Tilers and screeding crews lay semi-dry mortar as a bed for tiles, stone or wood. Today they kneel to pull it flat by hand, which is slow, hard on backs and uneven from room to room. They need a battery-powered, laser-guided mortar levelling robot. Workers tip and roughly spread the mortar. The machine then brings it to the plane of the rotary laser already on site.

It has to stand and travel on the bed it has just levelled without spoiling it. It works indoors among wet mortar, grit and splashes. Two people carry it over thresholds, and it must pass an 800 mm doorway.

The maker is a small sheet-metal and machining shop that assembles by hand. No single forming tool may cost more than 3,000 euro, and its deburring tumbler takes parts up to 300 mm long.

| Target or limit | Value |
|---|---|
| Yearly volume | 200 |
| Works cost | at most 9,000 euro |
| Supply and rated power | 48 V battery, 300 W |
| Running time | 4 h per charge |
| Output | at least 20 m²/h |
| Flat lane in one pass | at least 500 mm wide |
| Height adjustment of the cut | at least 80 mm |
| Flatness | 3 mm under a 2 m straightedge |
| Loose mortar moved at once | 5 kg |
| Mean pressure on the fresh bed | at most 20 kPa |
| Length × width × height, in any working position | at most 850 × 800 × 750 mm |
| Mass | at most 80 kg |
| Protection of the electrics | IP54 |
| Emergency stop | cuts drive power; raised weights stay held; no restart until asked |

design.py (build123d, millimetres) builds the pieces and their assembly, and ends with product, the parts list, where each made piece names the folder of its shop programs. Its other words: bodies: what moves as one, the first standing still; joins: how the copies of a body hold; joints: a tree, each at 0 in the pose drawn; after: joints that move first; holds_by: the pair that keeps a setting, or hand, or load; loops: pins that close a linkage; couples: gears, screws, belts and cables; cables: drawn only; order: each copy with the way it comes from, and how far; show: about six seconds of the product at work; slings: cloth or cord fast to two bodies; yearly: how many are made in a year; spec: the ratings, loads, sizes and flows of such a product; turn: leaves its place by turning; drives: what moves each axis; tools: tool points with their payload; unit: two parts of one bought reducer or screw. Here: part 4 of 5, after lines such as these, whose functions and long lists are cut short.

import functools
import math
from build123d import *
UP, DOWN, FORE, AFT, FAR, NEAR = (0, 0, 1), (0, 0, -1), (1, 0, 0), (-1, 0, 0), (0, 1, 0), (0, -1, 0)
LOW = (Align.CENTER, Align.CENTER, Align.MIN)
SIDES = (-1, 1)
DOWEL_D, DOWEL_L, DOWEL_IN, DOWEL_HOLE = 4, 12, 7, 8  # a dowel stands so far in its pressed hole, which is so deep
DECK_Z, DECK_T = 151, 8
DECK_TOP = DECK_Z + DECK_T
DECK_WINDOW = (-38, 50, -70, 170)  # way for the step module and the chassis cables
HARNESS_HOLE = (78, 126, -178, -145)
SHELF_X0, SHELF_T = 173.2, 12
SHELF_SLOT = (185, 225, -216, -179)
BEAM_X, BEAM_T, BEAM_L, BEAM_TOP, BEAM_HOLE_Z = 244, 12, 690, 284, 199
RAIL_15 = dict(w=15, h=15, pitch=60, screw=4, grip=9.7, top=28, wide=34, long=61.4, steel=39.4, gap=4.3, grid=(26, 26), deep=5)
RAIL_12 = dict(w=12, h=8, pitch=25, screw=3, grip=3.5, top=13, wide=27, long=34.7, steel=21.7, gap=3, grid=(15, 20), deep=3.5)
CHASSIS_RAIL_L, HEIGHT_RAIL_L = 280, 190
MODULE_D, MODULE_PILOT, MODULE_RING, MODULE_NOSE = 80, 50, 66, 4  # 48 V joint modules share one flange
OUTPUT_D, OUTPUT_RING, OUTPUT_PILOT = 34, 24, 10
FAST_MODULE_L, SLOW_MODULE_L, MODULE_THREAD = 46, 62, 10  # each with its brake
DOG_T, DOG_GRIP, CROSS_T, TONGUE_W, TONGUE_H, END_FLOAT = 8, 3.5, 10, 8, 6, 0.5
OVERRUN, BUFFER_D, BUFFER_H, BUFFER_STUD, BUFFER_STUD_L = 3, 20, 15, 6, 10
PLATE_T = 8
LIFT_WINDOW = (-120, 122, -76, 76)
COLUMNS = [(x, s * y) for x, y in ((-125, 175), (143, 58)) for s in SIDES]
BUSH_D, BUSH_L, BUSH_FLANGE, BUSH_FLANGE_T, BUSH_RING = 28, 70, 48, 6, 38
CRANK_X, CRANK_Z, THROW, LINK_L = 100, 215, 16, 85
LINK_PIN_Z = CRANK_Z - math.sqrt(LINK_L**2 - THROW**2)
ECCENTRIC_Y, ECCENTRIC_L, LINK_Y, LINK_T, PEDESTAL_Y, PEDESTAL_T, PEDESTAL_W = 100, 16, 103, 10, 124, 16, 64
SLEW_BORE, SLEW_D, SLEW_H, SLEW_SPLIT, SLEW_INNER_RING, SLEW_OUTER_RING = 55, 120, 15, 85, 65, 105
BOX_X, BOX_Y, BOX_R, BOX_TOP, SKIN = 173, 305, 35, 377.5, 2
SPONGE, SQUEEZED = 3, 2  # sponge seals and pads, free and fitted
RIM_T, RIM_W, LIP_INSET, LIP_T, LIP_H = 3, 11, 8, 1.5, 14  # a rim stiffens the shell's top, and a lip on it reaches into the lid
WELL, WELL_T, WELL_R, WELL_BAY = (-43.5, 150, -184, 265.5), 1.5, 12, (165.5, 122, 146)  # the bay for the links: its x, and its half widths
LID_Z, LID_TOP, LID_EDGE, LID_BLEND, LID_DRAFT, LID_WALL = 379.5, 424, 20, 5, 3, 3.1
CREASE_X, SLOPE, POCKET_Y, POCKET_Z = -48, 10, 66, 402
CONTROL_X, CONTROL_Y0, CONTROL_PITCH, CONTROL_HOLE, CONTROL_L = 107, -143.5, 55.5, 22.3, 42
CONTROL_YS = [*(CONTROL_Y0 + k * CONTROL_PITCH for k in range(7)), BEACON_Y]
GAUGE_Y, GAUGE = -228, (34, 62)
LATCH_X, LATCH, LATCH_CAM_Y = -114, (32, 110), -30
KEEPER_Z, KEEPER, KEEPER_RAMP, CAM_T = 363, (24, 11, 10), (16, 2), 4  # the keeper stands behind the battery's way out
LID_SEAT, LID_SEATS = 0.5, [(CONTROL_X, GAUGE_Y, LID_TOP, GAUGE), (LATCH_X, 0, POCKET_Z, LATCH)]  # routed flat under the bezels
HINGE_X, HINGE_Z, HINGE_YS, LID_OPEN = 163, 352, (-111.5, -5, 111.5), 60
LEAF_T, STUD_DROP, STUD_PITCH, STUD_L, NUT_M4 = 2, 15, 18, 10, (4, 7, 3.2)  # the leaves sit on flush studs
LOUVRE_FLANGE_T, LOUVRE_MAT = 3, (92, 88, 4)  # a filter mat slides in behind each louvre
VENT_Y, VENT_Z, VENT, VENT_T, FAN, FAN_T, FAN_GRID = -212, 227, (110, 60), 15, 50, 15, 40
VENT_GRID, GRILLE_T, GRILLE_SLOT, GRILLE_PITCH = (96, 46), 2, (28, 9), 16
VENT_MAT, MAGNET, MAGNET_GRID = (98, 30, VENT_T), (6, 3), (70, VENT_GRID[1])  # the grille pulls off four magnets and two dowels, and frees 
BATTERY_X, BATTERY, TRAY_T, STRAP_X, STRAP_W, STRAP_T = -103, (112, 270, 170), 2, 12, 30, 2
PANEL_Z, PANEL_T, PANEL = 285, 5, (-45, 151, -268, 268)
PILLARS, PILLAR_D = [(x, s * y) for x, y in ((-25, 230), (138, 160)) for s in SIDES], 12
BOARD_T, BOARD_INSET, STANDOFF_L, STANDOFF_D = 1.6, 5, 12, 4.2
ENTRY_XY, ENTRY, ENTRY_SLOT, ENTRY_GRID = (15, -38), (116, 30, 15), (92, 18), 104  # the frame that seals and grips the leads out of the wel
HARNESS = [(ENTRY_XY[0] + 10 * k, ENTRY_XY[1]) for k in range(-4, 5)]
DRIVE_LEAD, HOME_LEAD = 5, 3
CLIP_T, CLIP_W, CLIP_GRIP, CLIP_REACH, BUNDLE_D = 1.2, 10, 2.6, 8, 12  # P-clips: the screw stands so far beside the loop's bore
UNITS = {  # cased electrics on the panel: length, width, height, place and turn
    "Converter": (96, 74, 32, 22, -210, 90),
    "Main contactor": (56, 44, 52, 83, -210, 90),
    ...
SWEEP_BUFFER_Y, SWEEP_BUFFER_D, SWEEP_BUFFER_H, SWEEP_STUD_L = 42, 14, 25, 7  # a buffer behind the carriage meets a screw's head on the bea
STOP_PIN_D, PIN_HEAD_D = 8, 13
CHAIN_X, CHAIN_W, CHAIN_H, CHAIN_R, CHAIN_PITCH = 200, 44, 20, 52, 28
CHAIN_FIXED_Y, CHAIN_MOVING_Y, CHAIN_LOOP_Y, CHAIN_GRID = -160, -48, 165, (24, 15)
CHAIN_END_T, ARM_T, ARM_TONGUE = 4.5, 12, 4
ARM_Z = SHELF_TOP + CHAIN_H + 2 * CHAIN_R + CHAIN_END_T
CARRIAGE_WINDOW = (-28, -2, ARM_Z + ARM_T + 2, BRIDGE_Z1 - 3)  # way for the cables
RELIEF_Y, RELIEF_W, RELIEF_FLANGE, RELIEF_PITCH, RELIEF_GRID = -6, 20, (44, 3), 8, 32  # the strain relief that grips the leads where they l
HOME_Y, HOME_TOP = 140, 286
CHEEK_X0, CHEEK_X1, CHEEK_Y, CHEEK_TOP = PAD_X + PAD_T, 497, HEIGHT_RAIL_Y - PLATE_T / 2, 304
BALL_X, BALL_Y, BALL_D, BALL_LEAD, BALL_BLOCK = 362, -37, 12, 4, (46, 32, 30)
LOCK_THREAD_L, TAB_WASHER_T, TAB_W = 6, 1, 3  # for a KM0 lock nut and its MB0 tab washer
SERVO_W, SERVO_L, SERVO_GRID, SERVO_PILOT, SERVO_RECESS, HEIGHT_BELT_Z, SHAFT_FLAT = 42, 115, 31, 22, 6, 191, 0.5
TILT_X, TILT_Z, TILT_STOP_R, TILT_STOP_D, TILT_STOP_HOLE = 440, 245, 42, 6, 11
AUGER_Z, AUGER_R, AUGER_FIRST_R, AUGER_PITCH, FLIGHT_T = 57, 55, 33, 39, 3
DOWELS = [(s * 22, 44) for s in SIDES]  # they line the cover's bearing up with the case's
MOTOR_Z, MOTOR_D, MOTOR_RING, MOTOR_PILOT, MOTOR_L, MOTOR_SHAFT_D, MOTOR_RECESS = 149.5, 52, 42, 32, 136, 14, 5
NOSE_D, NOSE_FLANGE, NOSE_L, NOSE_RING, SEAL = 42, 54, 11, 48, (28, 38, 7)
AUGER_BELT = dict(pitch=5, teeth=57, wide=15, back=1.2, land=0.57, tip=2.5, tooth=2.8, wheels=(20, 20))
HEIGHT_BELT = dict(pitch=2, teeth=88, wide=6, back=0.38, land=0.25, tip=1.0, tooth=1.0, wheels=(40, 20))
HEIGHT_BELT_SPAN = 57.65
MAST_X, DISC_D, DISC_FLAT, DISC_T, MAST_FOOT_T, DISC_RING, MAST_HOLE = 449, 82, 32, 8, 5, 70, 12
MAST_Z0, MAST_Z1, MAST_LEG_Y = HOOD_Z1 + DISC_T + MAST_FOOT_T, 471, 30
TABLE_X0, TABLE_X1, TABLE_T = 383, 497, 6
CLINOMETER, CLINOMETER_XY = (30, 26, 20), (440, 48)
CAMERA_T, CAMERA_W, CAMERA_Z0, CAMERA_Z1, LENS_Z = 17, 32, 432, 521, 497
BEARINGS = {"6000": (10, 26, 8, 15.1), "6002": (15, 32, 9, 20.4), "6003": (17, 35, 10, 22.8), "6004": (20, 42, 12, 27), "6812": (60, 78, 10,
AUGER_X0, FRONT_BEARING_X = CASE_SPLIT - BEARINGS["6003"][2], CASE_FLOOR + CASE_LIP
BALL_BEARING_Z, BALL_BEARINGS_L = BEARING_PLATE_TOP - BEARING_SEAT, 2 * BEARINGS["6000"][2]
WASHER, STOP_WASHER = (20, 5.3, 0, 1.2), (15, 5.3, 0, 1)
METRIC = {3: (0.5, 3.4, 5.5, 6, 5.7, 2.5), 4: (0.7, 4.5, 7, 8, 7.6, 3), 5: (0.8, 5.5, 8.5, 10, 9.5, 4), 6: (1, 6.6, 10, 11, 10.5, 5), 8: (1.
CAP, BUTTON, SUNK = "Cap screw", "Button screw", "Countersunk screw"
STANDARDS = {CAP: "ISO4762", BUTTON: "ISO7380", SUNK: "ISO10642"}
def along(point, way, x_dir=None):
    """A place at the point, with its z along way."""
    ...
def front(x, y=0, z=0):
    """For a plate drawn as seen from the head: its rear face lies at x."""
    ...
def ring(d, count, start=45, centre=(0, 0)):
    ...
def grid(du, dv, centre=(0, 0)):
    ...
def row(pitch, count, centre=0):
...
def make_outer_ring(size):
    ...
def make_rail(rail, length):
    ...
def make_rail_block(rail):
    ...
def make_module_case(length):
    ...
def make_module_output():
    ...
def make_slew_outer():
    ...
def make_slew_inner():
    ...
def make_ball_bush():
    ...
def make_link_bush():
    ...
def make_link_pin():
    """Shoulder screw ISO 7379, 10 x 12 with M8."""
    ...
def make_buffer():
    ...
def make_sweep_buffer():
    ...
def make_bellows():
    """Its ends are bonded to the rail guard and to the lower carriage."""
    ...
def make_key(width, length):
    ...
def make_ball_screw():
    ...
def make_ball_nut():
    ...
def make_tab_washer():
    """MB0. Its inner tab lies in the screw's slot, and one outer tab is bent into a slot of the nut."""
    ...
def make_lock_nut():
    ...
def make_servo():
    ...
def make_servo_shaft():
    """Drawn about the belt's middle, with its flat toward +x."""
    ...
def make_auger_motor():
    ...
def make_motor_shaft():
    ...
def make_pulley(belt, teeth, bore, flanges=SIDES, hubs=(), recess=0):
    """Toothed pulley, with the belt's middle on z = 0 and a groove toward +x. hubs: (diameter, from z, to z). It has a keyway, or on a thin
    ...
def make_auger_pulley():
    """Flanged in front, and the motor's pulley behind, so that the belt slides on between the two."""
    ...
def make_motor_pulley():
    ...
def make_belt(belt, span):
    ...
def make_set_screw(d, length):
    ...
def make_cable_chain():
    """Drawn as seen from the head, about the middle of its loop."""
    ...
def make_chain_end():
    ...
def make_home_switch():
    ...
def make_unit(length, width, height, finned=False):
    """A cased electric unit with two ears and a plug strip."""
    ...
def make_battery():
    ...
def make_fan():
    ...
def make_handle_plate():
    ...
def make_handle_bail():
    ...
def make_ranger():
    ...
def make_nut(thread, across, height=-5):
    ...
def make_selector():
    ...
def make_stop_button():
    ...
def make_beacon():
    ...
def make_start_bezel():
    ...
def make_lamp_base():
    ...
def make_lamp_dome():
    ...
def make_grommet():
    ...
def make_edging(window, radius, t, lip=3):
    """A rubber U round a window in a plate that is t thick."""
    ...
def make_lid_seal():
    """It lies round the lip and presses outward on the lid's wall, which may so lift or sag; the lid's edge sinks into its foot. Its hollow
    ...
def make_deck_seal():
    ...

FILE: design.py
def make_well_seal():
    with BuildPart() as seal:
        with BuildSketch() as band:
            add(outline(well_corners(WELL, WELL_BAY, WELL_R + WELL_T)))
            offset(band.sketch, -SPONGE, mode=Mode.SUBTRACT)
        extrude(amount=SPONGE)
    return seal.part


def make_filter(size, r):
    with BuildPart() as mat:
        with BuildSketch():
            RectangleRounded(*size[:2], r)
        extrude(amount=size[2])
    return mat.part


def make_cable_entry():
    """Its halves close round the leads, whose plugs have passed the panel's slot."""
    with BuildPart() as frame:
        with BuildSketch():
            RectangleRounded(*ENTRY[:2], 4)
        extrude(amount=ENTRY[2])
        for (x, _), d in zip(HARNESS, [HOME_LEAD] + [DRIVE_LEAD] * 8):
            holes(d, [(x - ENTRY_XY[0], 0)], 0, ENTRY[2])
        clear(ENTRY_AT, ENTRY_SCREWS)
    return frame.part


def make_strain_relief():
    """Its halves close round the four leads, whose plugs have passed the arm's window. Each bore flares at both ends."""
    top, flare, spots = ARM_T + RELIEF_FLANGE[1], 5, grid(RELIEF_PITCH, RELIEF_PITCH)
    with BuildPart() as relief:
        with BuildSketch():
            RectangleRounded(RELIEF_W, RELIEF_W, 3)
        extrude(amount=ARM_T)
        with BuildSketch(Plane.XY.offset(ARM_T)):
            RectangleRounded(RELIEF_W + 4, RELIEF_FLANGE[0], 4)
        extrude(amount=RELIEF_FLANGE[1])
        holes(DRIVE_LEAD, spots, 0, top)
        with Locations(*[along((x, y, z), way) for x, y in spots for z, way in ((0, UP), (top, DOWN))]):
            Cone(RELIEF_PITCH / 2 - 0.2, DRIVE_LEAD / 2, flare, align=LOW, mode=Mode.SUBTRACT)
        clear(RELIEF_AT, RELIEF_SCREWS)
    return relief.part


def make_clip(d):
    """A P-clip on z = 0, with its loop along y and its legs toward +x."""
    r, reach = d / 2 + CLIP_T, d / 2 + CLIP_REACH
    with BuildPart() as clip:
        with BuildSketch(Plane.XZ):
            rect(0, reach + CLIP_W / 2, 0, CLIP_GRIP)
            with Locations((0, r)):
                Circle(r)
                Circle(d / 2, mode=Mode.SUBTRACT)
        extrude(amount=CLIP_W / 2, both=True)
        fillet(clip.edges().filter_by(Axis.Z).group_by(Axis.X)[-1], 0.4 * CLIP_W)
        holes(4.4, [(reach, 0)], 0, CLIP_GRIP)
    return clip.part


def make_strap_pad():
    with BuildPart() as pad:
        block(-STRAP_Y + 6, STRAP_Y - 6, STRAP_Z - SPONGE, STRAP_Z, STRAP_X - STRAP_W / 2, STRAP_X + STRAP_W / 2)
    return pad.part


def make_gauge():
    with BuildPart() as gauge:
        with BuildSketch():
            RectangleRounded(*GAUGE, 3)
        extrude(amount=1.2 + LID_SEAT)
        with BuildSketch():
            RectangleRounded(GAUGE[0] - 7, GAUGE[1] - 7, 4)
        extrude(amount=LID_SEAT - 20)
        end, under = GAUGE[1] / 2 - 3.5, LID_SEAT - LID_WALL
        for s in SIDES:  # a spring tab at each end catches under the lid
            with BuildSketch(Plane.YZ):
                rect(*sorted((s * (end - 2.5), s * end)), -17, 0)
            extrude(amount=5, both=True, mode=Mode.SUBTRACT)
            with BuildSketch(Plane.YZ):
                Polygon(*[(s * (end + u), z) for u, z in ((-1, -17), (0, -17), (0, -8), (1.3, under), (-1, under))][::s], align=None)
            extrude(amount=4, both=True)
    return gauge.part


def make_latch_body():
    with BuildPart() as latch:
        with BuildSketch():
            RectangleRounded(*LATCH, 2)
        extrude(amount=6)
        with BuildSketch():
            RectangleRounded(LATCH[0] - 7, LATCH[1] - 17, 4)
        extrude(amount=-22)
        holes(10.1, [(0, LATCH_CAM_Y)], -22, 0)
        tap(LATCH_AT, LATCH_SCREWS)
        block(2.5 - LATCH[0] / 2, LATCH[0] / 2 - 2.5, 2.5 - LATCH[1] / 2, LATCH[1] / 2 - 2.5, 3, 6, Mode.SUBTRACT)
    return latch.part


def make_latch_lever():
    with BuildPart() as lever:
        block(2.7 - LATCH[0] / 2, LATCH[0] / 2 - 2.7, 2.7 - LATCH[1] / 2, LATCH[1] / 2 - 2.7, 3, 6.5)
        holes(19, [(0, 40)], 5.5, 6.5)
        rod(16, 5.5, 7, 0, 40)  # lock barrel
        block(-4, 4, 39.3, 40.7, 5, 7, Mode.SUBTRACT)
    return lever.part


def make_latch_clamp():
    with BuildPart() as clamp:
        block(-LATCH[0] / 2 - 2, LATCH[0] / 2 + 2, -10, 30, -24, LID_SEAT - LID_WALL)
        block(3.5 - LATCH[0] / 2, LATCH[0] / 2 - 3.5, -10, 30, -22, 0, Mode.SUBTRACT)
        clear(LATCH_AT, LATCH_SCREWS)
    return clamp.part


def make_latch_spindle():
    with BuildPart() as spindle:
        rod(10, 0, POCKET_Z - LID_SEAT - KEEPER_Z - 0.1)
        block(-4, 4, -2.5, 2.5, 0.5 - CAM_T, 0)  # flats that drive the cam
        holes(4, [(0, 0)], 0.5 - CAM_T, 9)
    return spindle.part


def make_latch_cam():
    with BuildPart() as cam:
        with BuildSketch():
            rect(-54, 10, -9.5, 9.5, 4)
            Rectangle(8.1, 5.1, mode=Mode.SUBTRACT)
        extrude(amount=-CAM_T)
    return cam.part


def make_hinge_leaf():
    reach = BOX_X - SKIN - HINGE_X
    with BuildPart() as leaf:
        block(reach - LEAF_T, reach, -22, 16, -15, 15)
        with BuildSketch(Plane.YZ):  # slots that slide down over the studs
            with Locations(*[(-STUD_DROP - 5, z) for z in row(STUD_PITCH, 2)]):
                SlotCenterToCenter(11, 4.5)
        extrude(amount=reach, mode=Mode.SUBTRACT)
        for z in (-9, 6.2):
            block(-6, reach, -6, 6, z, z + 2.8)
        rod(4, -9, 9)
    return leaf.part


def make_hinge_arm():
    top = LID_TOP - LID_WALL - HINGE_Z
    with BuildPart() as arm:
        extrude(outline([(4.5, 4.5, 4), (-36, 4.5, 6), (-36, top), (-44, top), (-44, -4.5, 12), (4.5, -4.5, 4)]), amount=6, both=True)
        block(-38, -14, top - 2.5, top, -45, 45)
        holes(4.1, [(0, 0)], -6, 6)
    return arm.part


def make_charge_socket():
    with BuildPart() as inlet:
        revolve(turned([(22, -24, 0), (32, 0, 3), (27, 3, 9)]), Axis.Z)
        holes(5.2, ring(10, 2, 0), 1, 9)
    return inlet.part


def make_camera():
    with BuildPart() as camera:
        block(0, CAMERA_T, -CAMERA_W / 2, CAMERA_W / 2, CAMERA_Z0 - LENS_Z, CAMERA_Z1 - LENS_Z)
        chamfer(camera.edges().filter_by(Axis.Z).group_by(Axis.X)[-1], 1.5)
        with Locations(along((0, 0, 0), AFT)):
            Cylinder(CAMERA_W / 2 - 0.5, 21, align=LOW)
        with Locations(along((-19, 0, 0), AFT)):
            Cylinder(12, 2, align=LOW, mode=Mode.SUBTRACT)
        rod(6, CAMERA_Z0 - LENS_Z - 13, CAMERA_Z0 - LENS_Z, 11)  # plug
        clear(Pos(TABLE_X1, 0, LENS_Z), CAMERA_SCREWS, recess=3)
    return camera.part


def copies(part, places):
    return [place * part for place in places]


if __name__ == "__main__":
    LINK_BEARING_ATS, SHAFT_BEARING_ATS = ends(CRANK_X + THROW, LINK_Y, CRANK_Z), ends(CRANK_X, PEDESTAL_Y, CRANK_Z)
    SCREW_BEARING_ATS = [Pos(BALL_X, BALL_Y, BALL_BEARING_Z + k * BEARINGS["6000"][2]) for k in range(2)]
    TILT_BEARING_AT, FRONT_BEARING_AT = TILT_CAP_AT * Pos(0, 0, -2), front(FRONT_BEARING_X, 0, AUGER_Z)
    SLOW_MODULE_ATS = [LIFT_MODULE_AT, TURN_MODULE_AT, TILT_MODULE_AT]
    DOWEL_ATS = [at * Pos(*spot, z) for at, spots, z in ((CASE_AT, DOWELS, DOWEL_IN - DOWEL_L), (BEAM_AT, BEAM_DOWELS, -DOWEL_IN), (GRILLE_AT, VENT_DOWELS, GRILLE_T - DOWEL_L)) for spot in spots]
    assembly = Compound(children=[
        DECK_AT * make_deck(),  # Deck-1
        *copies(make_skid(), SKID_ATS),  # Skid
        *copies(make_post(), POST_ATS),  # Post
        *copies(make_foot_angle(), ANGLE_ATS),  # Foot angle
        *copies(make_crossbar(), BAR_ATS),  # Crossbar
        SHELF_AT * make_shelf(),  # Shelf-1
        BEAM_AT * make_beam(),  # Beam-1
        FOOT_BLOCK_ATS[0] * make_beam_foot(),  # Beam foot-1
        FOOT_BLOCK_ATS[1] * make_far_beam_foot(),  # Far beam foot-1
        *copies(make_grip_bar(), GRIP_BAR_ATS),  # Grip bar
        *copies(make_rail_stop(), STOP_ATS),  # Rail stop
        LONG_RACK_AT * make_long_rack(),  # Long rack-1
        *copies(make_short_rack(), [STEP_RACK_AT, SHIFT_RACK_AT]),  # Short rack
        *copies(make_pinion(), PINION_ATS),  # Pinion
        CRANK_AT * make_lift_shaft(),  # Lift shaft-1
        *copies(make_eccentric(), ends(CRANK_X + THROW, ECCENTRIC_Y, CRANK_Z)),  # Eccentric
        COUPLING_AT * make_coupling(),  # Coupling-1
        *copies(make_drive_dog(), DOG_ATS),  # Drive dog
        *copies(make_cross_disc(), [at * Pos(0, 0, DOG_T + END_FLOAT) for at in DOG_ATS]),  # Cross disc
        *copies(make_lift_link(), LINK_ATS),  # Lift link
        *copies(make_link_lug(), LUG_ATS),  # Link lug
        *copies(make_pedestal(), PEDESTAL_ATS),  # Pedestal
        BRACKET_AT * make_module_bracket(),  # Module bracket-1
        *copies(make_column(), COLUMN_ATS),  # Column
        LIFT_DECK_AT * make_lift_deck(),  # Lift deck-1
        *copies(make_side_plate(), SIDE_PLATE_ATS),  # Side plate
        APRON_AT * make_apron(),  # Apron-1
        REAR_PLATE_AT * make_rear_plate(),  # Rear plate-1
        *copies(make_corner_block(), CORNER_ATS),  # Corner block
        STEP_PLATE_AT * make_step_plate(),  # Step plate-1
        SHIFT_PLATE_AT * make_shift_plate(),  # Shift plate-1
        *copies(make_stop_block(), STRIKER_ATS + STEP_STOP_ATS + SHIFT_STOP_ATS),  # Stop block
        HUB_AT * make_sole_hub(),  # Sole hub-1
        SOLE_AT * make_sole(),  # Sole-1
        SHELL_AT * make_shell(),  # Shell-1
        Pos(0, 0, BOX_TOP - RIM_T) * make_rim(),  # Rim-1
        Pos(0, 0, BOX_TOP) * make_lid_lip(),  # Lid lip-1
        WALL_ANGLE_AT * make_wall_angle(),  # Wall angle-1
        *copies(make_shell_tab(), TAB_ATS),  # Shell tab
        WELL_AT * make_well_wall(),  # Well wall-1

        LID_AT * make_lid(),  # Lid-1
        *copies(make_louvre(), LOUVRE_ATS),  # Louvre
        VENT_AT * make_vent_cover(),  # Vent cover-1
        GRILLE_AT * make_vent_grille(),  # Vent grille-1
        *copies(make_handle_angle(), HANDLE_ANGLE_ATS),  # Handle angle
        KEEPER_AT * make_latch_keeper(),  # Latch keeper-1
        TRAY_AT * make_battery_tray(),  # Battery tray-1
        STRAP_AT * make_battery_strap(),  # Battery strap-1
        *copies(make_pillar(), [Pos(x, y, DECK_TOP) for x, y in PILLARS]),  # Pillar
        PANEL_AT * make_panel(),  # Panel-1
        POWER_BOARD_AT * make_power_board(),  # Power board-1
        CONTROL_BOARD_AT * make_control_board(),  # Control board-1
        CARRIAGE_AT * make_carriage_plate(),  # Carriage plate-1
        ARM_AT * make_chain_arm(),  # Chain arm-1
        BRIDGE_AT * make_bridge_cover(),  # Bridge cover-1
        RAIL_GUARD_AT * make_rail_guard(),  # Rail guard-1
        BELT_GUARD_AT * make_belt_guard(),  # Belt guard-1
        BALL_BLOCK_AT * make_thrust_block(),  # Thrust block-1
        *copies(make_slide_pad(), PAD_ATS),  # Slide pad
        *copies(make_cheek(), CHEEK_ATS),  # Cheek
        BEARING_PLATE_AT * make_bearing_plate(),  # Bearing plate-1
        HOUSING_AT * make_bearing_housing(),  # Bearing housing-1
        TILT_HUB_AT * make_tilt_hub(),  # Tilt hub-1
        TILT_PIN_AT * make_tilt_pin(),  # Tilt pin-1
        TILT_CAP_AT * make_tilt_cap(),  # Tilt cap-1
        NEAR_TOOL_AT * make_near_tool_plate(),  # Near tool plate-1
        FAR_TOOL_AT * make_far_tool_plate(),  # Far tool plate-1
        TOP_PLATE_AT * make_top_plate(),  # Top plate-1
        BULKHEAD_AT * make_bulkhead(),  # Bulkhead-1
        CASE_AT * make_belt_case(),  # Belt case-1
        CASE_COVER_AT * make_belt_cover(),  # Belt cover-1
        NOSE_AT * make_seal_nose(),  # Seal nose-1
        MOTOR_PLATE_AT * make_motor_plate(),  # Motor plate-1
        AUGER_AT * make_spindle(),  # Spindle-1
        AUGER_AT * make_auger_shaft(),  # Auger shaft-1
        FLIGHT_ATS[0] * make_first_flight(),  # First flight-1
        *copies(make_flight(), FLIGHT_ATS[1:]),  # Flight
        SHOE_AT * make_shoe(),  # Shoe-1
        GUARD_AT * make_auger_guard(),  # Auger guard-1
        *copies(make_hood_floor(), HOOD_FLOOR_ATS),  # Hood floor
        HOOD_WRAP_AT * make_hood_wrap(),  # Hood wrap-1
        *copies(make_hood_side(), HOOD_SIDE_ATS),  # Hood side
        DISC_AT * make_sensor_disc(),  # Sensor disc-1
        MAST_FOOT_AT * make_mast_foot(),  # Mast foot-1
        MAST_AT * make_mast(),  # Mast-1
        TABLE_AT * make_sensor_table(),  # Sensor table-1
        SCREEN_AT * make_screen(),  # Screen-1
        VISOR_AT * make_visor(),  # Visor-1
        CAMERA_BRACKET_AT * make_camera_bracket(),  # Camera bracket-1
        *copies(make_module_case(FAST_MODULE_L), [STEP_MODULE_AT, SHIFT_MODULE_AT]),  # Fast module
        *copies(make_module_output(), [STEP_OUTPUT_AT, SHIFT_OUTPUT_AT]),  # Fast output
        SWEEP_MODULE_AT * make_module_case(FAST_MODULE_L),  # Sweep module-1
        SWEEP_OUTPUT_AT * make_module_output(),  # Sweep output-1
        *copies(make_module_case(SLOW_MODULE_L), SLOW_MODULE_ATS),  # Slow module
        *copies(make_module_output(), SLOW_MODULE_ATS),  # Slow output
        *copies(make_rail(RAIL_15, BEAM_L), SWEEP_RAIL_ATS),  # Sweep rail
        *copies(make_rail_block(RAIL_15), SWEEP_BLOCK_ATS),  # Sweep block
        *copies(make_rail(RAIL_15, CHASSIS_RAIL_L), STEP_RAIL_ATS + SHIFT_RAIL_ATS),  # Chassis rail
        *copies(make_rail_block(RAIL_15), STEP_BLOCK_ATS + SHIFT_BLOCK_ATS),  # Chassis block
        *copies(make_rail(RAIL_12, HEIGHT_RAIL_L), HEIGHT_RAIL_ATS),  # Height rail
        *copies(make_rail_block(RAIL_12), HEIGHT_BLOCK_ATS),  # Height block
        *copies(make_bellows(), BELLOWS_ATS),  # Bellows
        SLEW_AT * make_slew_outer(),  # Slewing outer ring-1
        SLEW_AT * make_slew_inner(),  # Slewing inner ring-1
        *copies(make_ball_bush(), [Pos(x, y, DECK_Z - BUSH_FLANGE_T) for x, y in COLUMNS]),  # Ball bush
        *copies(make_inner_ring("6812"), LINK_BEARING_ATS),  # Link inner ring
        *copies(make_outer_ring("6812"), LINK_BEARING_ATS),  # Link outer ring
        *copies(make_inner_ring("6004"), SHAFT_BEARING_ATS),  # Shaft inner ring
        *copies(make_outer_ring("6004"), SHAFT_BEARING_ATS),  # Shaft outer ring
        *copies(make_inner_ring("6000"), SCREW_BEARING_ATS),  # Thrust inner ring
        *copies(make_outer_ring("6000"), SCREW_BEARING_ATS),  # Thrust outer ring
        TILT_BEARING_AT * make_inner_ring("6002"),  # Head inner ring-1
        TILT_BEARING_AT * make_outer_ring("6002"),  # Head outer ring-1
        FRONT_BEARING_AT * make_inner_ring("6905"),  # Front inner ring-1
        FRONT_BEARING_AT * make_outer_ring("6905"),  # Front outer ring-1
        AUGER_AT * make_inner_ring("6003"),  # Rear inner ring-1
        AUGER_AT * make_outer_ring("6003"),  # Rear outer ring-1
        *copies(make_link_bush(), ends(CRANK_X, LINK_Y, LINK_PIN_Z)),  # Link bush
        *copies(make_link_pin(), ends(CRANK_X, LINK_Y - 1, LINK_PIN_Z)),  # Link pin
        *copies(make_screw(CAP, STOP_PIN_D, BEAM_T), STOP_PIN_ATS),  # Stop pin
        *copies(make_tube(26, 20.2, 0, PEDESTAL_Y - ECCENTRIC_Y - ECCENTRIC_L), ends(CRANK_X, ECCENTRIC_Y + ECCENTRIC_L, CRANK_Z)),  # Spacer
        *copies(make_key(*CRANK_KEYS[0][:2]), [CRANK_AT * Pos(floor, 0, z) for *_, floor, z in CRANK_KEYS[:2]]),  # Large key
        *copies(make_key(*AUGER_KEY[:2]), [at * Pos(floor, 0, z) for at, (*_, floor, z) in ((CRANK_AT, CRANK_KEYS[2]), (AUGER_AT, AUGER_KEY))]),  # Small key
        BALL_SCREW_AT * make_ball_screw(),  # Ball screw-1
        NUT_AT * make_ball_nut(),  # Ball nut-1
        TAB_WASHER_AT * make_tab_washer(),  # Tab washer-1
        TAB_WASHER_AT * Pos(0, 0, TAB_WASHER_T) * make_lock_nut(),  # Lock nut-1
        SERVO_AT * make_servo(),  # Height servo-1
        HEIGHT_PULLEY_ATS[1] * make_servo_shaft(),  # Servo shaft-1
        HEIGHT_PULLEY_ATS[0] * make_pulley(HEIGHT_BELT, 40, 8),  # Screw pulley-1
        HEIGHT_PULLEY_ATS[1] * make_pulley(HEIGHT_BELT, 20, 5),  # Servo pulley-1
        *copies(make_set_screw(3, 3), [at * along((r - SHAFT_FLAT + 3, 0, 0), FORE) for at, r in zip(HEIGHT_PULLEY_ATS, (4, 2.5))]),  # Set screw
        COUPLING_AT * along((17, 0, KEY_SCREW_Z), FORE) * make_set_screw(4, 8),  # Key screw-1
        *copies(make_set_screw(5, 10), [AUGER_AT * along((0, 0, AUGER_SCREW_Z), way) * Pos(0, 0, tip + 10) for way, tip in COLLAR_SCREWS]),  # Collar screw
        HEIGHT_BELT_AT * make_belt(HEIGHT_BELT, HEIGHT_BELT_SPAN),  # Height belt-1
        *copies(make_tube(TILT_STOP_D, 0, 0, 18), ends(TILT_X + TILT_STOP_R, CHEEK_Y, TILT_Z)),  # Tilt stop
        MOTOR_AT * make_auger_motor(),  # Auger motor-1
        MOTOR_SHAFT_AT * make_motor_shaft(),  # Motor shaft-1
        front(BELT_X, 0, AUGER_Z) * make_auger_pulley(),  # Auger pulley-1
        front(BELT_X, 0, MOTOR_Z) * MOTOR_PHASE * make_motor_pulley(),  # Motor pulley-1
        AUGER_BELT_AT * make_belt(AUGER_BELT, MOTOR_Z - AUGER_Z),  # Auger belt-1
        NOSE_AT * make_tube(SEAL[1], SEAL[0], NOSE_WALL - SEAL[2], NOSE_WALL),  # Lip seal-1
        *copies(make_tube(DOWEL_D, 0, 0, DOWEL_L), DOWEL_ATS),  # Dowel
        *copies(make_tube(MAGNET[0], 0, 0, MAGNET[1]), [GRILLE_AT * Pos(*spot, -MAGNET[1]) for spot in grid(*MAGNET_GRID)]),  # Magnet
        *copies(make_tube(*WASHER), END_WASHER_ATS[:2]),  # End washer
        END_WASHER_ATS[2] * make_tube(*STOP_WASHER),  # Stop washer-1
        *copies(make_buffer(), BUFFER_ATS),  # Buffer
        *copies(make_sweep_buffer(), SWEEP_BUFFER_ATS),  # Sweep buffer
        CHAIN_AT * make_cable_chain(),  # Cable chain-1
        Pos(CHAIN_X, CHAIN_MOVING_Y, ARM_Z) * make_chain_end(),  # Chain end-1
        Pos(BEAM_X, HOME_Y, HOME_TOP) * make_home_switch(),  # Home switch-1
        Pos(BATTERY_X, 0, DECK_TOP + TRAY_T) * make_battery(),  # Battery-1
        UNIT_ATS["Converter"] * make_unit(*UNITS["Converter"][:3], finned=True),  # Converter-1
        UNIT_ATS["Main contactor"] * make_unit(*UNITS["Main contactor"][:3]),  # Main contactor-1
        UNIT_ATS["Contactor"] * make_unit(*UNITS["Contactor"][:3]),  # Contactor-1
        UNIT_ATS["Radio receiver"] * make_unit(*UNITS["Radio receiver"][:3]),  # Radio receiver-1
        UNIT_ATS["Vision computer"] * make_unit(*UNITS["Vision computer"][:3], finned=True),  # Vision computer-1
        UNIT_ATS["Height driver"] * make_unit(*UNITS["Height driver"][:3]),  # Height driver-1
        UNIT_ATS["Auger driver"] * make_unit(*UNITS["Auger driver"][:3], finned=True),  # Auger driver-1
        CLINOMETER_AT * make_unit(*CLINOMETER),  # Inclinometer-1
        *copies(make_tube(STANDOFF_D, 3, 0, STANDOFF_L), [Pos(x, y, PANEL_Z) for x, y, _ in STANDOFFS]),  # Standoff
        VENT_AT * Pos(0, 0, -SKIN - FAN_T) * make_fan(),  # Fan-1
        *copies(make_handle_plate(), HANDLE_ATS),  # Handle plate
        *copies(make_handle_bail(), HANDLE_ATS),  # Handle bail
        *copies(make_ranger(), RANGER_ATS),  # Range sensor
        *copies(make_nut(18, 24), [at * Pos(0, 0, -SKIN) for at in RANGER_ATS]),  # Sensor nut
        CHARGE_AT * make_charge_socket(),  # Charge socket-1
        *copies(make_nut(22, 27), [*(at * Pos(0, 0, -LID_WALL) for at in CONTROL_ATS), CHARGE_AT * Pos(0, 0, -SKIN)]),  # Panel nut
        CONTROL_ATS[0] * make_lamp_base(),  # Lamp base-1
        CONTROL_ATS[0] * Pos(0, 0, 25) * make_lamp_dome(),  # Lamp dome-1
        CONTROL_ATS[1] * make_start_bezel(),  # Start bezel-1
        CONTROL_ATS[1] * make_tube(22, 0, 14, 16),  # Start button-1
        CONTROL_ATS[2] * make_stop_button(),  # Stop button-1
        *copies(make_selector(), CONTROL_ATS[3:7]),  # Selector
        CONTROL_ATS[7] * make_beacon(),  # Beacon-1
        Pos(CONTROL_X, GAUGE_Y, LID_TOP - LID_SEAT) * make_gauge(),  # Battery gauge-1
        LATCH_AT * make_latch_body(),  # Latch body-1
        LATCH_AT * make_latch_lever(),  # Latch lever-1
        LATCH_AT * make_latch_clamp(),  # Latch clamp-1
        CAM_AT * make_latch_spindle(),  # Latch spindle-1
        CAM_AT * make_latch_cam(),  # Latch cam-1
        *copies(make_hinge_leaf(), HINGE_ATS),  # Hinge leaf
        *copies(make_hinge_arm(), HINGE_ATS),  # Hinge arm
        *copies(make_tube(NUT_M4[0], 0, 0, STUD_L), STUD_ATS),  # Stud
        *copies(make_nut(*NUT_M4), [*(at * Pos(0, 0, SKIN + LEAF_T) for at in STUD_ATS), *(VENT_AT * Pos(*spot, -SKIN - NUT_M4[2]) for spot in grid(*VENT_GRID))]),  # Nut
        Pos(TABLE_X1, 0, LENS_Z) * make_camera(),  # Camera-1
        Pos(MAST_X, 0, MAST_Z0) * make_grommet(),  # Grommet-1
        DECK_AT * make_edging(DECK_WINDOW, 12, DECK_T),  # Window edging-1
        DECK_AT * make_edging(HARNESS_HOLE, 12, DECK_T),  # Harness edging-1
        LIFT_DECK_AT * make_edging(LIFT_WINDOW, 12, PLATE_T),  # Lift edging-1
        SHELF_AT * make_edging(SHELF_SLOT, 10, SHELF_T),  # Shelf edging-1
        CARRIAGE_AT * make_edging(CARRIAGE_WINDOW, 6, PLATE_T, 1.2),  # Carriage edging-1
        Pos(0, 0, BOX_TOP) * make_lid_seal(),  # Lid seal-1
        DECK_AT * make_deck_seal(),  # Deck seal-1
        Pos(0, 0, PANEL_Z - SQUEEZED) * make_well_seal(),  # Well seal-1
        *copies(make_filter(LOUVRE_MAT, 1), [at * Pos(0, 0, -LOUVRE_FLANGE_T - LOUVRE_MAT[2]) for at in LOUVRE_ATS]),  # Inlet filter
        VENT_AT * make_filter(VENT_MAT, 5),  # Outlet filter-1
        ENTRY_AT * make_cable_entry(),  # Cable entry-1
        RELIEF_AT * make_strain_relief(),  # Strain relief-1
        *copies(make_clip(BUNDLE_D), [DECK_CLIP_AT, HEAD_CLIP_AT, SLIDE_CLIP_AT]),  # Large clip
        MOTOR_CLIP_AT * make_clip(DRIVE_LEAD),  # Small clip-1
        *copies(make_clip(HOME_LEAD), [*WELL_CLIP_ATS, UNDER_CLIP_AT, *BEAM_CLIP_ATS]),  # Lead clip
        STRAP_AT * make_strap_pad(),  # Strap pad-1
        *screws("Button screw M3x10"),  # Button screw M3x10
        *screws("Button screw M4x8"),  # Button screw M4x8
        *screws("Button screw M4x12"),  # Button screw M4x12
        *screws("Button screw M5x12"),  # Button screw M5x12
        *screws("Button screw M5x20"),  # Button screw M5x20
        *screws("Button screw M6x20"),  # Button screw M6x20
        *screws("Button screw M6x25"),  # Button screw M6x25
        *screws("Cap screw M3x8"),  # Cap screw M3x8
        *screws("Cap screw M3x10"),  # Cap screw M3x10
        *screws("Cap screw M3x12"),  # Cap screw M3x12
        *screws("Cap screw M3x20"),  # Cap screw M3x20
        *screws("Cap screw M4x8"),  # Cap screw M4x8
        *screws("Cap screw M4x10"),  # Cap screw M4x10
        *screws("Cap screw M4x12"),  # Cap screw M4x12
        *screws("Cap screw M4x14"),  # Cap screw M4x14
        *screws("Cap screw M4x16"),  # Cap screw M4x16
        *screws("Cap screw M4x18"),  # Cap screw M4x18
        *screws("Cap screw M4x20"),  # Cap screw M4x20
        *screws("Cap screw M4x25"),  # Cap screw M4x25
        *screws("Cap screw M4x30"),  # Cap screw M4x30
        *screws("Cap screw M5x10"),  # Cap screw M5x10
        *screws("Cap screw M5x12"),  # Cap screw M5x12
        *screws("Cap screw M5x16"),  # Cap screw M5x16
        *screws("Cap screw M5x20"),  # Cap screw M5x20
        *screws("Cap screw M6x16"),  # Cap screw M6x16
        *screws("Cap screw M6x20"),  # Cap screw M6x20
        *screws("Cap screw M6x25"),  # Cap screw M6x25
        *screws("Countersunk screw M3x10"),  # Countersunk screw M3x10
        *screws("Countersunk screw M3x12"),  # Countersunk screw M3x12
        *screws("Countersunk screw M3x20"),  # Countersunk screw M3x20
        *screws("Countersunk screw M4x12"),  # Countersunk screw M4x12
        *screws("Countersunk screw M4x16"),  # Countersunk screw M4x16
        *screws("Countersunk screw M4x20"),  # Countersunk screw M4x20
        *screws("Countersunk screw M4x25"),  # Countersunk screw M4x25
        *screws("Countersunk screw M5x12"),  # Countersunk screw M5x12
        *screws("Countersunk screw M5x16"),  # Countersunk screw M5x16
        *screws("Countersunk screw M5x20"),  # Countersunk screw M5x20
        *screws("Countersunk screw M6x25"),  # Countersunk screw M6x25
    ])


# ================================================================ the product
ALUMINIUM, SHEET, STEEL, STAINLESS = "aluminium 6061-T6", "aluminium 5052-H32", "steel C45", "stainless steel 304"
ORANGE, TEAL, BLACK = "#f56a10 paint", "#1b6a60 paint", "black plastic"
MADE = [
    (ALUMINIUM, "aluminium", "Deck, Post, Foot angle, Crossbar, Shelf, Beam, Beam foot, Far beam foot, Lift link, Link lug, Pedestal, Module bracket, Side plate, Apron, Rear plate, Corner block"),
    (ALUMINIUM, "aluminium", "Sole hub, Stop block, Vent cover, Handle angle, Grip bar, Wall angle, Motor plate, Pillar, Panel, Carriage plate, Thrust block, Slide pad, Cheek, Bearing plate, Bearing housing, Tilt hub, Tilt cap"),
    (ALUMINIUM, "aluminium", "Near tool plate, Far tool plate, Top plate, Bulkhead, Belt case, Belt cover, Seal nose, Sensor disc, Mast foot, Mast, Sensor table, Screen, Camera bracket"),
    (ALUMINIUM, "#1b6a60 anodised aluminium", "Lift deck, Step plate, Shift plate"),
    (ALUMINIUM, TEAL, "Sole"),
    (ALUMINIUM, "black paint", "Chain arm"),
    (SHEET, ORANGE, "Shell, Rim, Lid lip, Shell tab, Bridge cover, Hood wrap, Hood side"),
    (SHEET, "aluminium", "Battery tray, Battery strap, Well wall"),
    (SHEET, "dark grey paint", "Visor"),
    (STAINLESS, "stainless", "Skid, Rail stop, Latch keeper, Auger shaft, First flight, Flight, Shoe, Auger guard, Hood floor, Rail guard"),
    ("stainless steel 430", "stainless", "Vent grille"),
    (STEEL, "zinc steel", "Long rack, Short rack, Pinion, Lift shaft, Eccentric, Coupling, Drive dog, Cross disc, Tilt pin"),
    ("stainless steel 420", "stainless", "Spindle"),
    ("hardened shaft steel", "steel", "Column"),
    ("ABS", ORANGE, "Lid"),
    ("PA12", "white plastic", "Louvre, Belt guard"),
    ("FR4", "green plastic", "Power board, Control board"),
]


def bought(name, material, finish, grams, threads=None, **more):
    return {"bought": name, "material": material, "finish": finish, "grams": grams, **({"threads": threads} if threads else {}), **more}


def threads(d, points, z0, z1, pitch=None, male=False):
    return [{"male": male, "d": d, "pitch": pitch or METRIC[d][0], "from": [x, y, z0], "to": [x, y, z1]} for x, y in points]


def threads_for(at, screws, depth):
    """The tapped holes that a set of screws finds in the bought piece that stands at at."""
    return [{"male": False, "d": screws.d, "pitch": METRIC[screws.d][0], "from": list((p * Pos(0, 0, -screws.grip)).position), "to": list((p * Pos(0, 0, -screws.grip - depth)).position)} for p in screws.places(at)]


def guide(piece, size, rail, length, rating, grams_per_mm, block_grams):
    name = f"profile rail and carriage {size}, standard, {length} long, {rating} kN"
    tapped = threads(rail["screw"], grid(*rail["grid"]), rail["top"], rail["top"] - rail["deep"])
    return {f"{piece} rail": bought(name, "steel", "steel", round(grams_per_mm * length)), f"{piece} block": bought(name, "steel", "steel", block_grams, tapped)}


def module(piece, name, grams):
    return {
        f"{piece} module": bought(name, "aluminium", "black paint", grams, threads(4, ring(MODULE_RING, 4), 0, MODULE_THREAD)),
        f"{piece} output": bought(name, "steel", "steel", 90, threads(4, ring(OUTPUT_RING, 4), -MODULE_NOSE, 8 - MODULE_NOSE)),
    }


def named(piece, *numbers):
    return [f"{piece}-{k}" for k in numbers]


def every(piece, count):
    return named(piece, *range(1, count + 1))


def put(pieces, way=None, travel=30):
    names = [p if p[-1].isdigit() and "-" in p or p[0] == "@" else f"{p}-1" for p in ([pieces] if isinstance(pieces, str) else pieces)]
    return {"put": names, **({"from": list(way), "travel": travel} if way else {})}


def lay(*pieces):
    """Strips and belts, which are laid round by hand."""
    return {**put(pieces), "in_place": "wound"}


def drive_in(*sets):
    return [step for s in sets for step in s.steps()]


def group(name, steps, way=None, travel=30):
    """What is built on the bench, and then put in."""
    return [{"group": name, "steps": steps}, put("@" + name, way, travel)]

def bearing(place, k):
    return [f"{place} inner ring-{k}", f"{place} outer ring-{k}"]


ORIGIN, BARREL = [(0, 0)], threads(22, [(0, 0)], 0, -22, 1, male=True)
FAST_MODULE = "joint-module servo motor 48 V, brushless with 9:1 planetary gearing, brake, absolute encoder and CAN driver, 6 N m, 150 rpm, IP54"
SWEEP_MODULE = FAST_MODULE + ", with a second socket"
SLOW_MODULE = "joint-module servo motor 48 V, brushless with 36:1 planetary gearing, brake, absolute encoder and CAN driver, 20 N m, 35 rpm, IP54"
SLEW, BALL_SET = "sealed crossed roller slewing bearing 55 x 120 x 15, 29.5 kN", "ball screw and nut 12 x 4 with wipers, thread 148 long, 8.8 kN"
SERVO = "brushless servo motor 48 V 60 W, 0.19 N m, 3000 rpm, 42 x 115, with spring brake, absolute encoder and socket, IP65"
GEARMOTOR = "brushless planetary gear motor 48 V 200 W, 5:1, 3 N m, 600 rpm, with Hall sensors and keyed shaft, IP65"
HANDLE, LATCH_SET, HINGE = "sprung folding chest handle 124, stainless", "flush lever latch 32 x 110 with lock and quarter-turn detent, sealed, IP65", "concealed gooseneck torque hinge 2.5 N m with stop, slotted leaf and bonding plate"
CHAIN = "cable drag chain 44 x 20, bend radius 52, with end brackets"
LAMP, START = "dome signal lamp 24 V LED 1 W, green, 22 mm fixing, IP65", "push button 24 V 3 A, green, momentary, three make contacts, 22 mm fixing, IP65"
BOUGHT = {
    **module("Fast", FAST_MODULE, 520),
    **module("Sweep", SWEEP_MODULE, 520),
    **module("Slow", SLOW_MODULE, 700),
    **guide("Sweep", 15, RAIL_15, BEAM_L, 11.4, 1.45, 180),
    **guide("Chassis", 15, RAIL_15, CHASSIS_RAIL_L, 11.4, 1.45, 180),
    **guide("Height", "miniature 12", RAIL_12, HEIGHT_RAIL_L, 2.84, 0.65, 34),
    "Slewing outer ring": bought(SLEW, "steel", "steel", 631),
    "Slewing inner ring": bought(SLEW, "steel", "steel", 369, threads_for(SLEW_AT, SLEW_INNER_SCREWS, SLEW_H)),
    "Ball bush": bought("flanged linear ball bush 16 x 28 x 70, long, sealed", "steel", "steel", 190),
    **{f"Link {race} ring": bought("thin section bearing 60 x 78 x 10, radial, sealed, 11.4 kN", "steel", "steel", grams) for race, grams in (("inner", 40), ("outer", 64))},
    **{f"Front {race} ring": bought("deep groove ball bearing 6905, 25 x 42 x 9, sealed, 7 kN", "steel", "steel", grams) for race, grams in (("inner", 14), ("outer", 28))},
    **{f"{place} {race} ring": {"bought": f"BEARING {size}"} for place, size in (("Shaft", 6004), ("Thrust", 6000), ("Head", 6002), ("Rear", 6003)) for race in ("inner", "outer")},
    "Link bush": bought("flanged plain bush 10 x 12 x 10", "POM", "grey plastic", 1),
    "Link pin": bought("shoulder screw 10 x 12, M8, ISO 7379, 12.9", "steel", "blackened steel", 22, threads(8, ORIGIN, -2.8, -13, male=True)),
    "Stop pin": {"bought": "ISO4762 M8x12", "finish": "zinc steel"},
    "Spacer": bought("distance sleeve 20 x 26 x 8", "steel", "zinc steel", 13),
    "Large key": bought("round-ended feather key 6 x 6 x 14", "steel", "steel", 4),
    "Small key": bought("round-ended feather key 5 x 5 x 14", "steel", "steel", 2.5),
    "Ball screw": bought(BALL_SET, "steel", "steel", 150, threads(10, ORIGIN, 0, -LOCK_THREAD_L, 0.75, male=True) + threads_for(BALL_SCREW_AT, BALL_END_SCREW, 13)),
    "Ball nut": bought(BALL_SET, "steel", "steel", 137),
    "Lock nut": bought("bearing lock nut KM0, M10 x 0.75", "steel", "blackened steel", 5, threads(10, ORIGIN, 0, 4, 0.75)),
    "Tab washer": bought("tab washer MB0, DIN 5406, 10 x 21 x 1", "steel", "blackened steel", 1.3),
    "Bellows": bought("folding bellows for a size 12 rail, coated fabric, 26 x 18, 18 to 130 long, with self-adhesive ends", "fabric", "black rubber", 6),
    "Height servo": bought(SERVO, "aluminium", "black paint", 720, threads(3, grid(SERVO_GRID, SERVO_GRID), 0, 5)),
    "Servo shaft": bought(SERVO, "steel", "steel", 7),
    **{
        name: bought(f"timing pulley round-tooth 2 mm, {teeth} teeth, bore {bore}", "aluminium", "aluminium", grams, [{"male": False, "d": 3, "pitch": 0.5, "from": [bore / 2, 0, 0], "to": [root, 0, 0]}])
        for name, teeth, bore, root, grams in (("Screw pulley", 40, 8, 11.5, 11), ("Servo pulley", 20, 5, 5.2, 3))
    },
    "Set screw": {"bought": "ISO4026 M3x3"},
    "Collar screw": {"bought": "ISO4026 M5x10", "material": "stainless", "finish": "stainless"},
    "Key screw": {"bought": "ISO4026 M4x8"},
    "Height belt": bought("timing belt round-tooth 2 mm, 6 wide, endless, 176 long, 88 teeth", "rubber", "black rubber", 2, flexible=True),
    "Tilt stop": {"bought": "ISO2338 6x18"},
    "Dowel": {"bought": "ISO2338 4x12"},
    "Magnet": {"bought": "MAGNET 6x3"},
    "Stud": {"bought": "STUD M4x10"},
    "Nut": {"bought": "ISO4032 M4", "finish": "zinc steel"},
    "Auger motor": bought(GEARMOTOR, "aluminium", "black paint", 1200, threads(4, ring(MOTOR_RING, 4), 0, MODULE_THREAD)),
    "Motor shaft": bought(GEARMOTOR, "steel", "steel", 70, threads_for(MOTOR_AT, MOTOR_END_SCREW, 13)),
    "Auger pulley": bought("timing pulley high-torque 5 mm, 20 teeth, one flange, bore 17 with keyway", "steel", "blackened steel", 70),
    "Motor pulley": bought("timing pulley high-torque 5 mm, 20 teeth, one flange, counterbored, bore 14 with keyway", "steel", "blackened steel", 60),
    "Auger belt": bought("timing belt high-torque 5GT, 5 mm, 15 wide, endless, 285 long, 57 teeth, 420 N", "rubber", "black rubber", 16, flexible=True),
    "Lip seal": bought("rotary shaft seal 28 x 38 x 7, type AS, nbr", "rubber", "black rubber", 7),
    "End washer": bought("large or penny washer M5, 20 x 1.2, zinc steel", "steel", "zinc steel", 2.8),
    "Stop washer": bought("large or penny washer ISO7093 M5, 15 x 1, zinc steel", "steel", "zinc steel", 1.2),
    "Buffer": bought("rubber stop buffer 20 x 15, NR 70 Shore A, on a steel plate with stud M6 x 10", "rubber", "black rubber", 12, threads(BUFFER_STUD, ORIGIN, 0, -BUFFER_STUD_L, male=True)),
    "Sweep buffer": bought("rubber-tyred stop pin 14 x 25 with steel core and M6 stud", "steel", "black rubber", 18, threads(BUFFER_STUD, ORIGIN, 0, -SWEEP_STUD_L, male=True)),
    "Cable chain": bought(CHAIN, "nylon", BLACK, 250),
    "Chain end": bought(CHAIN, "steel", "blackened steel", 45, threads(4, grid(*CHAIN_GRID), 0, 0.1 - CHAIN_END_T)),
    "Home switch": bought("inductive proximity switch 24 V PNP, 8 mm on all metals, on its bracket", "nylon", "grey plastic", 45),
    "Battery": bought("lithium-ion battery pack 48 V 30 Ah, 13S, with protection board, thermistor, 40 A fuse, 20 A charging port and on-off input, IP65", "ABS", BLACK, 6500),
    "Converter": bought("DC converter 48 V to 24 V, 10 A, potted, IP67, with fused input", "aluminium", "aluminium", 320),
    "Main contactor": bought("sealed DC contactor 60 V 50 A, coil 24 V", "nylon", BLACK, 170),
    "Contactor": bought("sealed DC contactor 60 V 50 A, coil 24 V, with precharge resistor across its contacts", "nylon", BLACK, 190),
    "Radio receiver": bought("radio remote receiver 2.4 GHz, 24 V, CAN, IP65", "ABS", BLACK, 50),
    "Vision computer": bought("fanless vision computer 24 V 12 W, with CAN, IP65", "aluminium", "black paint", 330),
    "Height driver": bought("servo driver 48 V 5 A, CAN, with brake output, IP65", "aluminium", "black paint", 140),
    "Auger driver": bought("brushless motor driver 48 V 10 A, CAN, reversing, with a relay that shorts the motor's phases when its supply drops, IP65", "aluminium", "black paint", 230),
    "Inclinometer": bought("two-axis inclinometer 24 V, CAN, IP67", "aluminium", "black paint", 40),
    "Standoff": {"bought": "STANDOFF M3x12"},
    "Fan": bought("fan 50 x 15, 24 V 2 W, IP55", "nylon", BLACK, 28),
    "Handle plate": bought(HANDLE, "stainless", "chrome", 150),
    "Handle bail": bought(HANDLE, "stainless", "chrome", 110),
    "Range sensor": bought("time-of-flight range sensor 24 V, M18, IP65", "ABS", BLACK, 25, threads(18, ORIGIN, 0, -26, 1, male=True)),
    "Sensor nut": bought("panel nut M18 x 1", "nylon", BLACK, 2, threads(18, ORIGIN, 0, -5, 1)),
    "Charge socket": bought("two-pole charging socket 60 V 20 A, M22, IP65", "nylon", BLACK, 22, threads(22, ORIGIN, 0, -24, 1, male=True)),
    "Panel nut": bought("panel nut M22 x 1", "nylon", BLACK, 2, threads(22, ORIGIN, 0, -5, 1)),
    "Lamp base": bought(LAMP, "ABS", BLACK, 35, BARREL),
    "Lamp dome": bought(LAMP, "polycarbonate", "#22f01c plastic", 12),
    "Start bezel": bought(START, "ABS", "dark grey plastic", 14, BARREL),
    "Start button": bought(START, "polycarbonate", "#35e060 plastic", 1),
    "Stop button": bought("emergency stop mushroom 40, latching, two break contacts 24 V 3 A, 22 mm fixing, IP65", "ABS", "#e01828 plastic", 32, BARREL),
    "Selector": bought("metal selector switch 24 V 3 A, 22 mm fixing, IP65", "zinc", "chrome", 55, BARREL),
    "Beacon": bought("signal beacon 24 V LED 2 W, green, 22 mm fixing, IP65", "polycarbonate", "#40f080 plastic", 45, BARREL),
    "Grommet": bought("rubber grommet for a 12 hole and a 5 cable, EPDM", "rubber", "black rubber", 1),
    **{f"{place} edging": bought("self-adhesive U edging, EPDM, cut to length", "rubber", "black rubber", grams) for place, grams in (("Window", 12), ("Harness", 3), ("Lift", 14), ("Shelf", 3), ("Carriage", 1))},
    "Lid seal": bought("self-adhesive soft sponge seal, EPDM, hollow D section 7 x 13", "foam", "black rubber", 35),
    "Deck seal": bought("self-adhesive sponge tape, EPDM, 8 x 5", "foam", "black rubber", 12),
    "Well seal": bought("self-adhesive sponge seal, EPDM, 3 x 3", "foam", "black rubber", 2),
    "Inlet filter": bought("washable open-cell filter mat G3, 92 x 88 x 4", "foam", "grey plastic", 1),
    "Outlet filter": bought("washable open-cell filter mat G3, 98 x 30 x 15", "foam", "dark grey plastic", 1.5),
    "Cable entry": bought("split cable entry frame with gasket and nine gripping grommets, IP54", "nylon", BLACK, 55),
    "Strain relief": bought("split strain relief frame 20 x 20 with a gripping insert for four 5 mm cables", "nylon", BLACK, 9),
    "Large clip": bought("nylon P-clip 12 mm, 10 wide, M4, black", "nylon", BLACK, 1),
    "Small clip": bought("nylon P-clip 5 mm, 10 wide, M4, black", "nylon", BLACK, 0.6),
    "Lead clip": bought("nylon P-clip 3 mm, 10 wide, M4, black", "nylon", BLACK, 0.5),
    "Strap pad": bought("self-adhesive sponge tape, EPDM, 30 x 3", "foam", "black rubber", 3),
    "Battery gauge": bought("battery gauge display 48 V, with a lead fused at 1 A, IP65", "ABS", "#4a5a50 plastic", 25),
    "Latch body": bought(LATCH_SET, "zinc", "chrome", 110, threads_for(LATCH_AT, LATCH_SCREWS, 8)),
    "Latch spindle": bought(LATCH_SET, "zinc", "chrome", 14, threads(4, ORIGIN, 0.5 - CAM_T, 9)),
    "Latch lever": bought(LATCH_SET, "zinc", "#3c3c3e paint", 55),
    "Latch clamp": bought("clamping bracket for a flush latch", "steel", "zinc steel", 20),
    "Latch cam": bought("latch cam 64 x 19 x 4", "steel", "zinc steel", 36),
    "Hinge leaf": bought(HINGE, "aluminium", "aluminium", 12),
    "Hinge arm": bought(HINGE, "aluminium", "aluminium", 42),
    "Camera": bought("line camera with laser filter, 24 V 2 W, IP65", "aluminium", "#85878a paint", 110),
    **{s.piece: {"bought": f"{STANDARDS[s.kind]} M{s.d}x{s.length}", "finish": "zinc steel"} for s in Screws.sets},
    **{s.piece: {"bought": f"{STANDARDS[s.kind]} M{s.d}x{s.length}", "material": "stainless", "finish": "stainless"} for s in (SKID_SCREWS, SOLE_SCREWS, SHOE_SCREWS, NOSE_SCREWS, COVER_SCREWS, COVER_FOOT_SCREWS, GUARD_SCREWS)},  # these lie in the mortar
}

FLIGHTS, STUDS = ["First flight-1", *every("Flight", len(FLIGHT_ATS) - 1)], every("Stud", len(STUD_ATS))
BODIES = {
    "frame": ["Deck-1"],
    "crank": ["Lift shaft-1", "Coupling-1", "Drive dog-1", "Cross disc-1", "Slow output-1", "Small key-1", "Key screw-1", *[c for p in ("Eccentric", "Large key", "Spacer", "Link inner ring", "Shaft inner ring") for c in every(p, 2)]],
    "near link": ["Lift link-1", "Link outer ring-1", "Link bush-1"],
    "far link": ["Lift link-2", "Link outer ring-2", "Link bush-2"],
    "lift frame": ["Lift deck-1", "Lift edging-1", "Apron-1", "Rear plate-1", "Fast module-1", *every("Column", 4), *named("Stop block", 3, 4), *[c for p in ("Side plate", "Corner block", "Link lug", "Link pin", "Chassis rail") for c in every(p, 2)]],
    "step pinion": ["Fast output-1", "Pinion-1"],
    "step plate": ["Step plate-1", "Short rack-1", "Fast module-2", *every("Chassis block", 4), *named("Chassis rail", 3, 4), *named("Stop block", 1, 5, 6), *every("Buffer", 2)],
    "shift pinion": ["Fast output-2", "Pinion-2"],
    "shift plate": ["Shift plate-1", "Short rack-2", "Slow module-2", "Slewing outer ring-1", *named("Chassis block", 5, 6, 7, 8), "Stop block-2", *named("Buffer", 3, 4)],
    "sole": ["Sole-1", "Sole hub-1", "Drive dog-2", "Cross disc-2", "Slow output-2", "Slewing inner ring-1"],
    "carriage": [
        *("Carriage plate-1", "Chain arm-1", "Chain end-1", "Strain relief-1", "Bridge cover-1", "Thrust block-1", "Ball nut-1", "Sweep module-1", "Rail guard-1", "Carriage edging-1"),
        *(*every("Sweep block", 4), *every("Height rail", 2), *every("Bellows", 2), *every("Sweep buffer", 2), "Large clip-2"),
    ],
    "sweep pinion": ["Sweep output-1", "Pinion-3"],
    "ball screw": ["Ball screw-1", "Tab washer-1", "Lock nut-1", "Screw pulley-1", "Set screw-1", "Stop washer-1", *every("Thrust inner ring", 2)],
    "servo rotor": ["Servo shaft-1", "Servo pulley-1", "Set screw-2"],
    "slide": [
        *("Bearing plate-1", "Bearing housing-1", "Height servo-1", "Height belt-1", "Belt guard-1", "Tilt cap-1", "Slow module-3", "Head outer ring-1", "Large clip-3"),
        *(*every("Height block", 4), *every("Slide pad", 2), *every("Cheek", 2), *every("Tilt stop", 2), *every("Thrust outer ring", 2)),
    ],
    "tool": [
        *("Near tool plate-1", "Far tool plate-1", "Tilt hub-1", "Tilt pin-1", "Slow output-3", "Head inner ring-1", "Top plate-1", "Bulkhead-1", "Inclinometer-1", "Small clip-1"),
        *("Belt case-1", "Belt cover-1", "Seal nose-1", "Lip seal-1", "Shoe-1", "Auger guard-1", "Motor plate-1", "Auger motor-1", "Auger belt-1", "Front outer ring-1", "Rear outer ring-1", *every("Dowel", 2)),
        *("Hood wrap-1", *every("Hood side", 2), *every("Hood floor", 2), "Range sensor-3", "Sensor nut-3"),
        *("Sensor disc-1", "Mast foot-1", "Mast-1", "Sensor table-1", "Screen-1", "Visor-1", "Camera bracket-1", "Camera-1", "Grommet-1"),
    ],
    "auger": ["Spindle-1", "Auger shaft-1", "Auger pulley-1", "Small key-2", "End washer-1", "Front inner ring-1", "Rear inner ring-1", *every("Collar screw", 2), *FLIGHTS],
    "motor shaft": ["Motor shaft-1", "Motor pulley-1", "End washer-2"],
    "lid": [
        *("Lid-1", "Lamp base-1", "Lamp dome-1", "Start bezel-1", "Start button-1", "Stop button-1", "Beacon-1", "Battery gauge-1", "Latch body-1", "Latch lever-1", "Latch clamp-1"),
        *(*every("Selector", 4), *every("Panel nut", len(CONTROL_YS)), *every("Hinge arm", len(HINGE_YS))),
    ],
    "latch": ["Latch spindle-1", "Latch cam-1"],
}

PRESSED = [
    *[(f"{a}-{k}", f"{b}-{k}") for a, b in (("Link inner ring", "Eccentric"), ("Link outer ring", "Lift link"), ("Link bush", "Lift link"), ("Shaft outer ring", "Pedestal"), ("Tilt stop", "Cheek")) for k in (1, 2)],
    *[(c, "Lift shaft-1") for c in every("Shaft inner ring", 2)],
    *[(c, "Panel-1") for c in every("Standoff", len(STANDOFFS))],
    *[(c, "Shell-1") for c in STUDS],
    *zip(every("Dowel", 6), [host for host in ("Belt case-1", "Shelf-1", "Vent cover-1") for _ in SIDES]),
    *(("Head outer ring-1", "Tilt cap-1"), ("Front inner ring-1", "Spindle-1"), ("Lip seal-1", "Seal nose-1")),
]
WELDED = [
    *[(c, "Auger shaft-1") for c in FLIGHTS], *zip(FLIGHTS, FLIGHTS[1:]), *[(c, "Hood wrap-1") for c in every("Hood side", 2)],
    *[(c, "Shell-1") for c in (*every("Shell tab", 2), "Rim-1")], ("Lid lip-1", "Rim-1"),
]
GLUED = [
    *[(c, "Shell-1") for c in every("Louvre", 2)],
    *[(c, "Vent cover-1") for c in every("Magnet", 4)],
    *[(c, end) for c, carriage in zip(every("Bellows", 2), named("Height block", 1, 3)) for end in ("Rail guard-1", carriage)],
    *[(c, "Lid-1") for c in every("Hinge arm", len(HINGE_YS))],
    *[(f"{place} edging-1", f"{plate}-1") for place, plate in (("Window", "Deck"), ("Harness", "Deck"), ("Lift", "Lift deck"), ("Shelf", "Shelf"), ("Carriage", "Carriage plate"))],
    *(("Well wall-1", "Deck-1"), ("Well seal-1", "Well wall-1"), ("Deck seal-1", "Deck-1"), ("Lid seal-1", "Lid lip-1"), ("Strap pad-1", "Battery strap-1")),
]
SNAPPED = [("Battery gauge-1", "Lid-1"), ("Grommet-1", "Mast foot-1")]
MAGNETIC = [("Vent grille-1", c) for c in every("Magnet", 4)]

# ---------------------------------------------------------------- order of assembly
PAIR = ((1, NEAR), (2, FAR))
CRANK_ORDER = [
    put("Lift shaft"), put([*every("Large key", 2), "Small key"], FORE),
    *[step for k, way in PAIR for step in (
        put(f"Eccentric-{k}", way, 90),
        *group(f"link {k}", [put(f"Lift link-{k}"), put(bearing("Link", k), NEAR), put(f"Link bush-{k}", (0, -way[1], 0))], way, 90),
        put(f"Spacer-{k}", way, 70),
        *group(f"pedestal {k}", [put(f"Pedestal-{k}"), put(bearing("Shaft", k), (0, -way[1], 0))], way, 70),
    )],
]
LIFT_DRIVE_ORDER = [put("Module bracket"), put(["Slow module-1", "Slow output-1"], FAR), *drive_in(LIFT_MODULE_SCREWS), put("Drive dog-1", NEAR), *drive_in(LIFT_DOG_SCREWS)]
SHIFT_ORDER = [
    put("Shift plate"), put(["Slow module-2", "Slow output-2"], UP), put("Short rack-2", UP), *drive_in(TURN_MODULE_SCREWS, SHIFT_RACK_SCREWS),
    *group("shift striker", [put("Stop block-2"), put("Buffer-3", NEAR), put("Buffer-4", FAR)], UP), *drive_in(SHIFT_STRIKER_SCREWS),
    put("Drive dog-2", DOWN), *drive_in(TURN_DOG_SCREWS), put("Cross disc-2", DOWN),
    put(["Slewing outer ring", "Slewing inner ring"], DOWN, 40), *drive_in(SLEW_OUTER_SCREWS), put("Sole hub", DOWN, 60), *drive_in(SLEW_INNER_SCREWS),
]
STEP_ORDER = [
    put("Step plate"), put("Short rack-1", UP), put(["Fast module-2", "Fast output-2"], UP), *drive_in(STEP_RACK_SCREWS, SHIFT_MODULE_SCREWS),
    put("Pinion-2", DOWN), *drive_in(SHIFT_PINION_SCREWS), put(named("Chassis rail", 3, 4), DOWN), *drive_in(SHIFT_RAIL_SCREWS),
    put(named("Chassis block", 5, 7), NEAR, 110), put(named("Chassis block", 6, 8), FAR, 160), put(named("Stop block", 5, 6), DOWN), *drive_in(SHIFT_STOP_SCREWS),
    *group("step striker", [put("Stop block-1"), put("Buffer-1", AFT), put("Buffer-2", FORE)], UP), *drive_in(STEP_STRIKER_SCREWS),
]
FOOT_ORDER = [
    put("Lift deck"), lay("Lift edging"), put(every("Link lug", 2) + every("Column", 4), UP), put(["Fast module-1", "Fast output-1"], UP), *drive_in(LUG_SCREWS, COLUMN_SCREWS, STEP_MODULE_SCREWS),
    put("Pinion-1", DOWN), *drive_in(STEP_PINION_SCREWS), put(every("Chassis rail", 2), DOWN), *drive_in(STEP_RAIL_SCREWS),
    put(named("Chassis block", 1, 2), FORE, 230), put(named("Chassis block", 3, 4), FORE, 100), put(named("Stop block", 3, 4), DOWN), *drive_in(STEP_STOP_SCREWS),
    *group("step plate", STEP_ORDER, DOWN, 70), *drive_in(STEP_BLOCK_SCREWS),
    *group("shift plate", SHIFT_ORDER, DOWN, 110), *drive_in(SHIFT_BLOCK_SCREWS), put("Sole", DOWN), *drive_in(SOLE_SCREWS),
    put("Side plate-1", NEAR), put("Side plate-2", FAR), *drive_in(LIFT_DECK_SCREWS), put("Rear plate", AFT), put(every("Corner block", 2), FORE),
    *drive_in(REAR_PLATE_SCREWS, CORNER_SIDE_SCREWS), put("Apron", FORE), *drive_in(APRON_SCREWS),
]
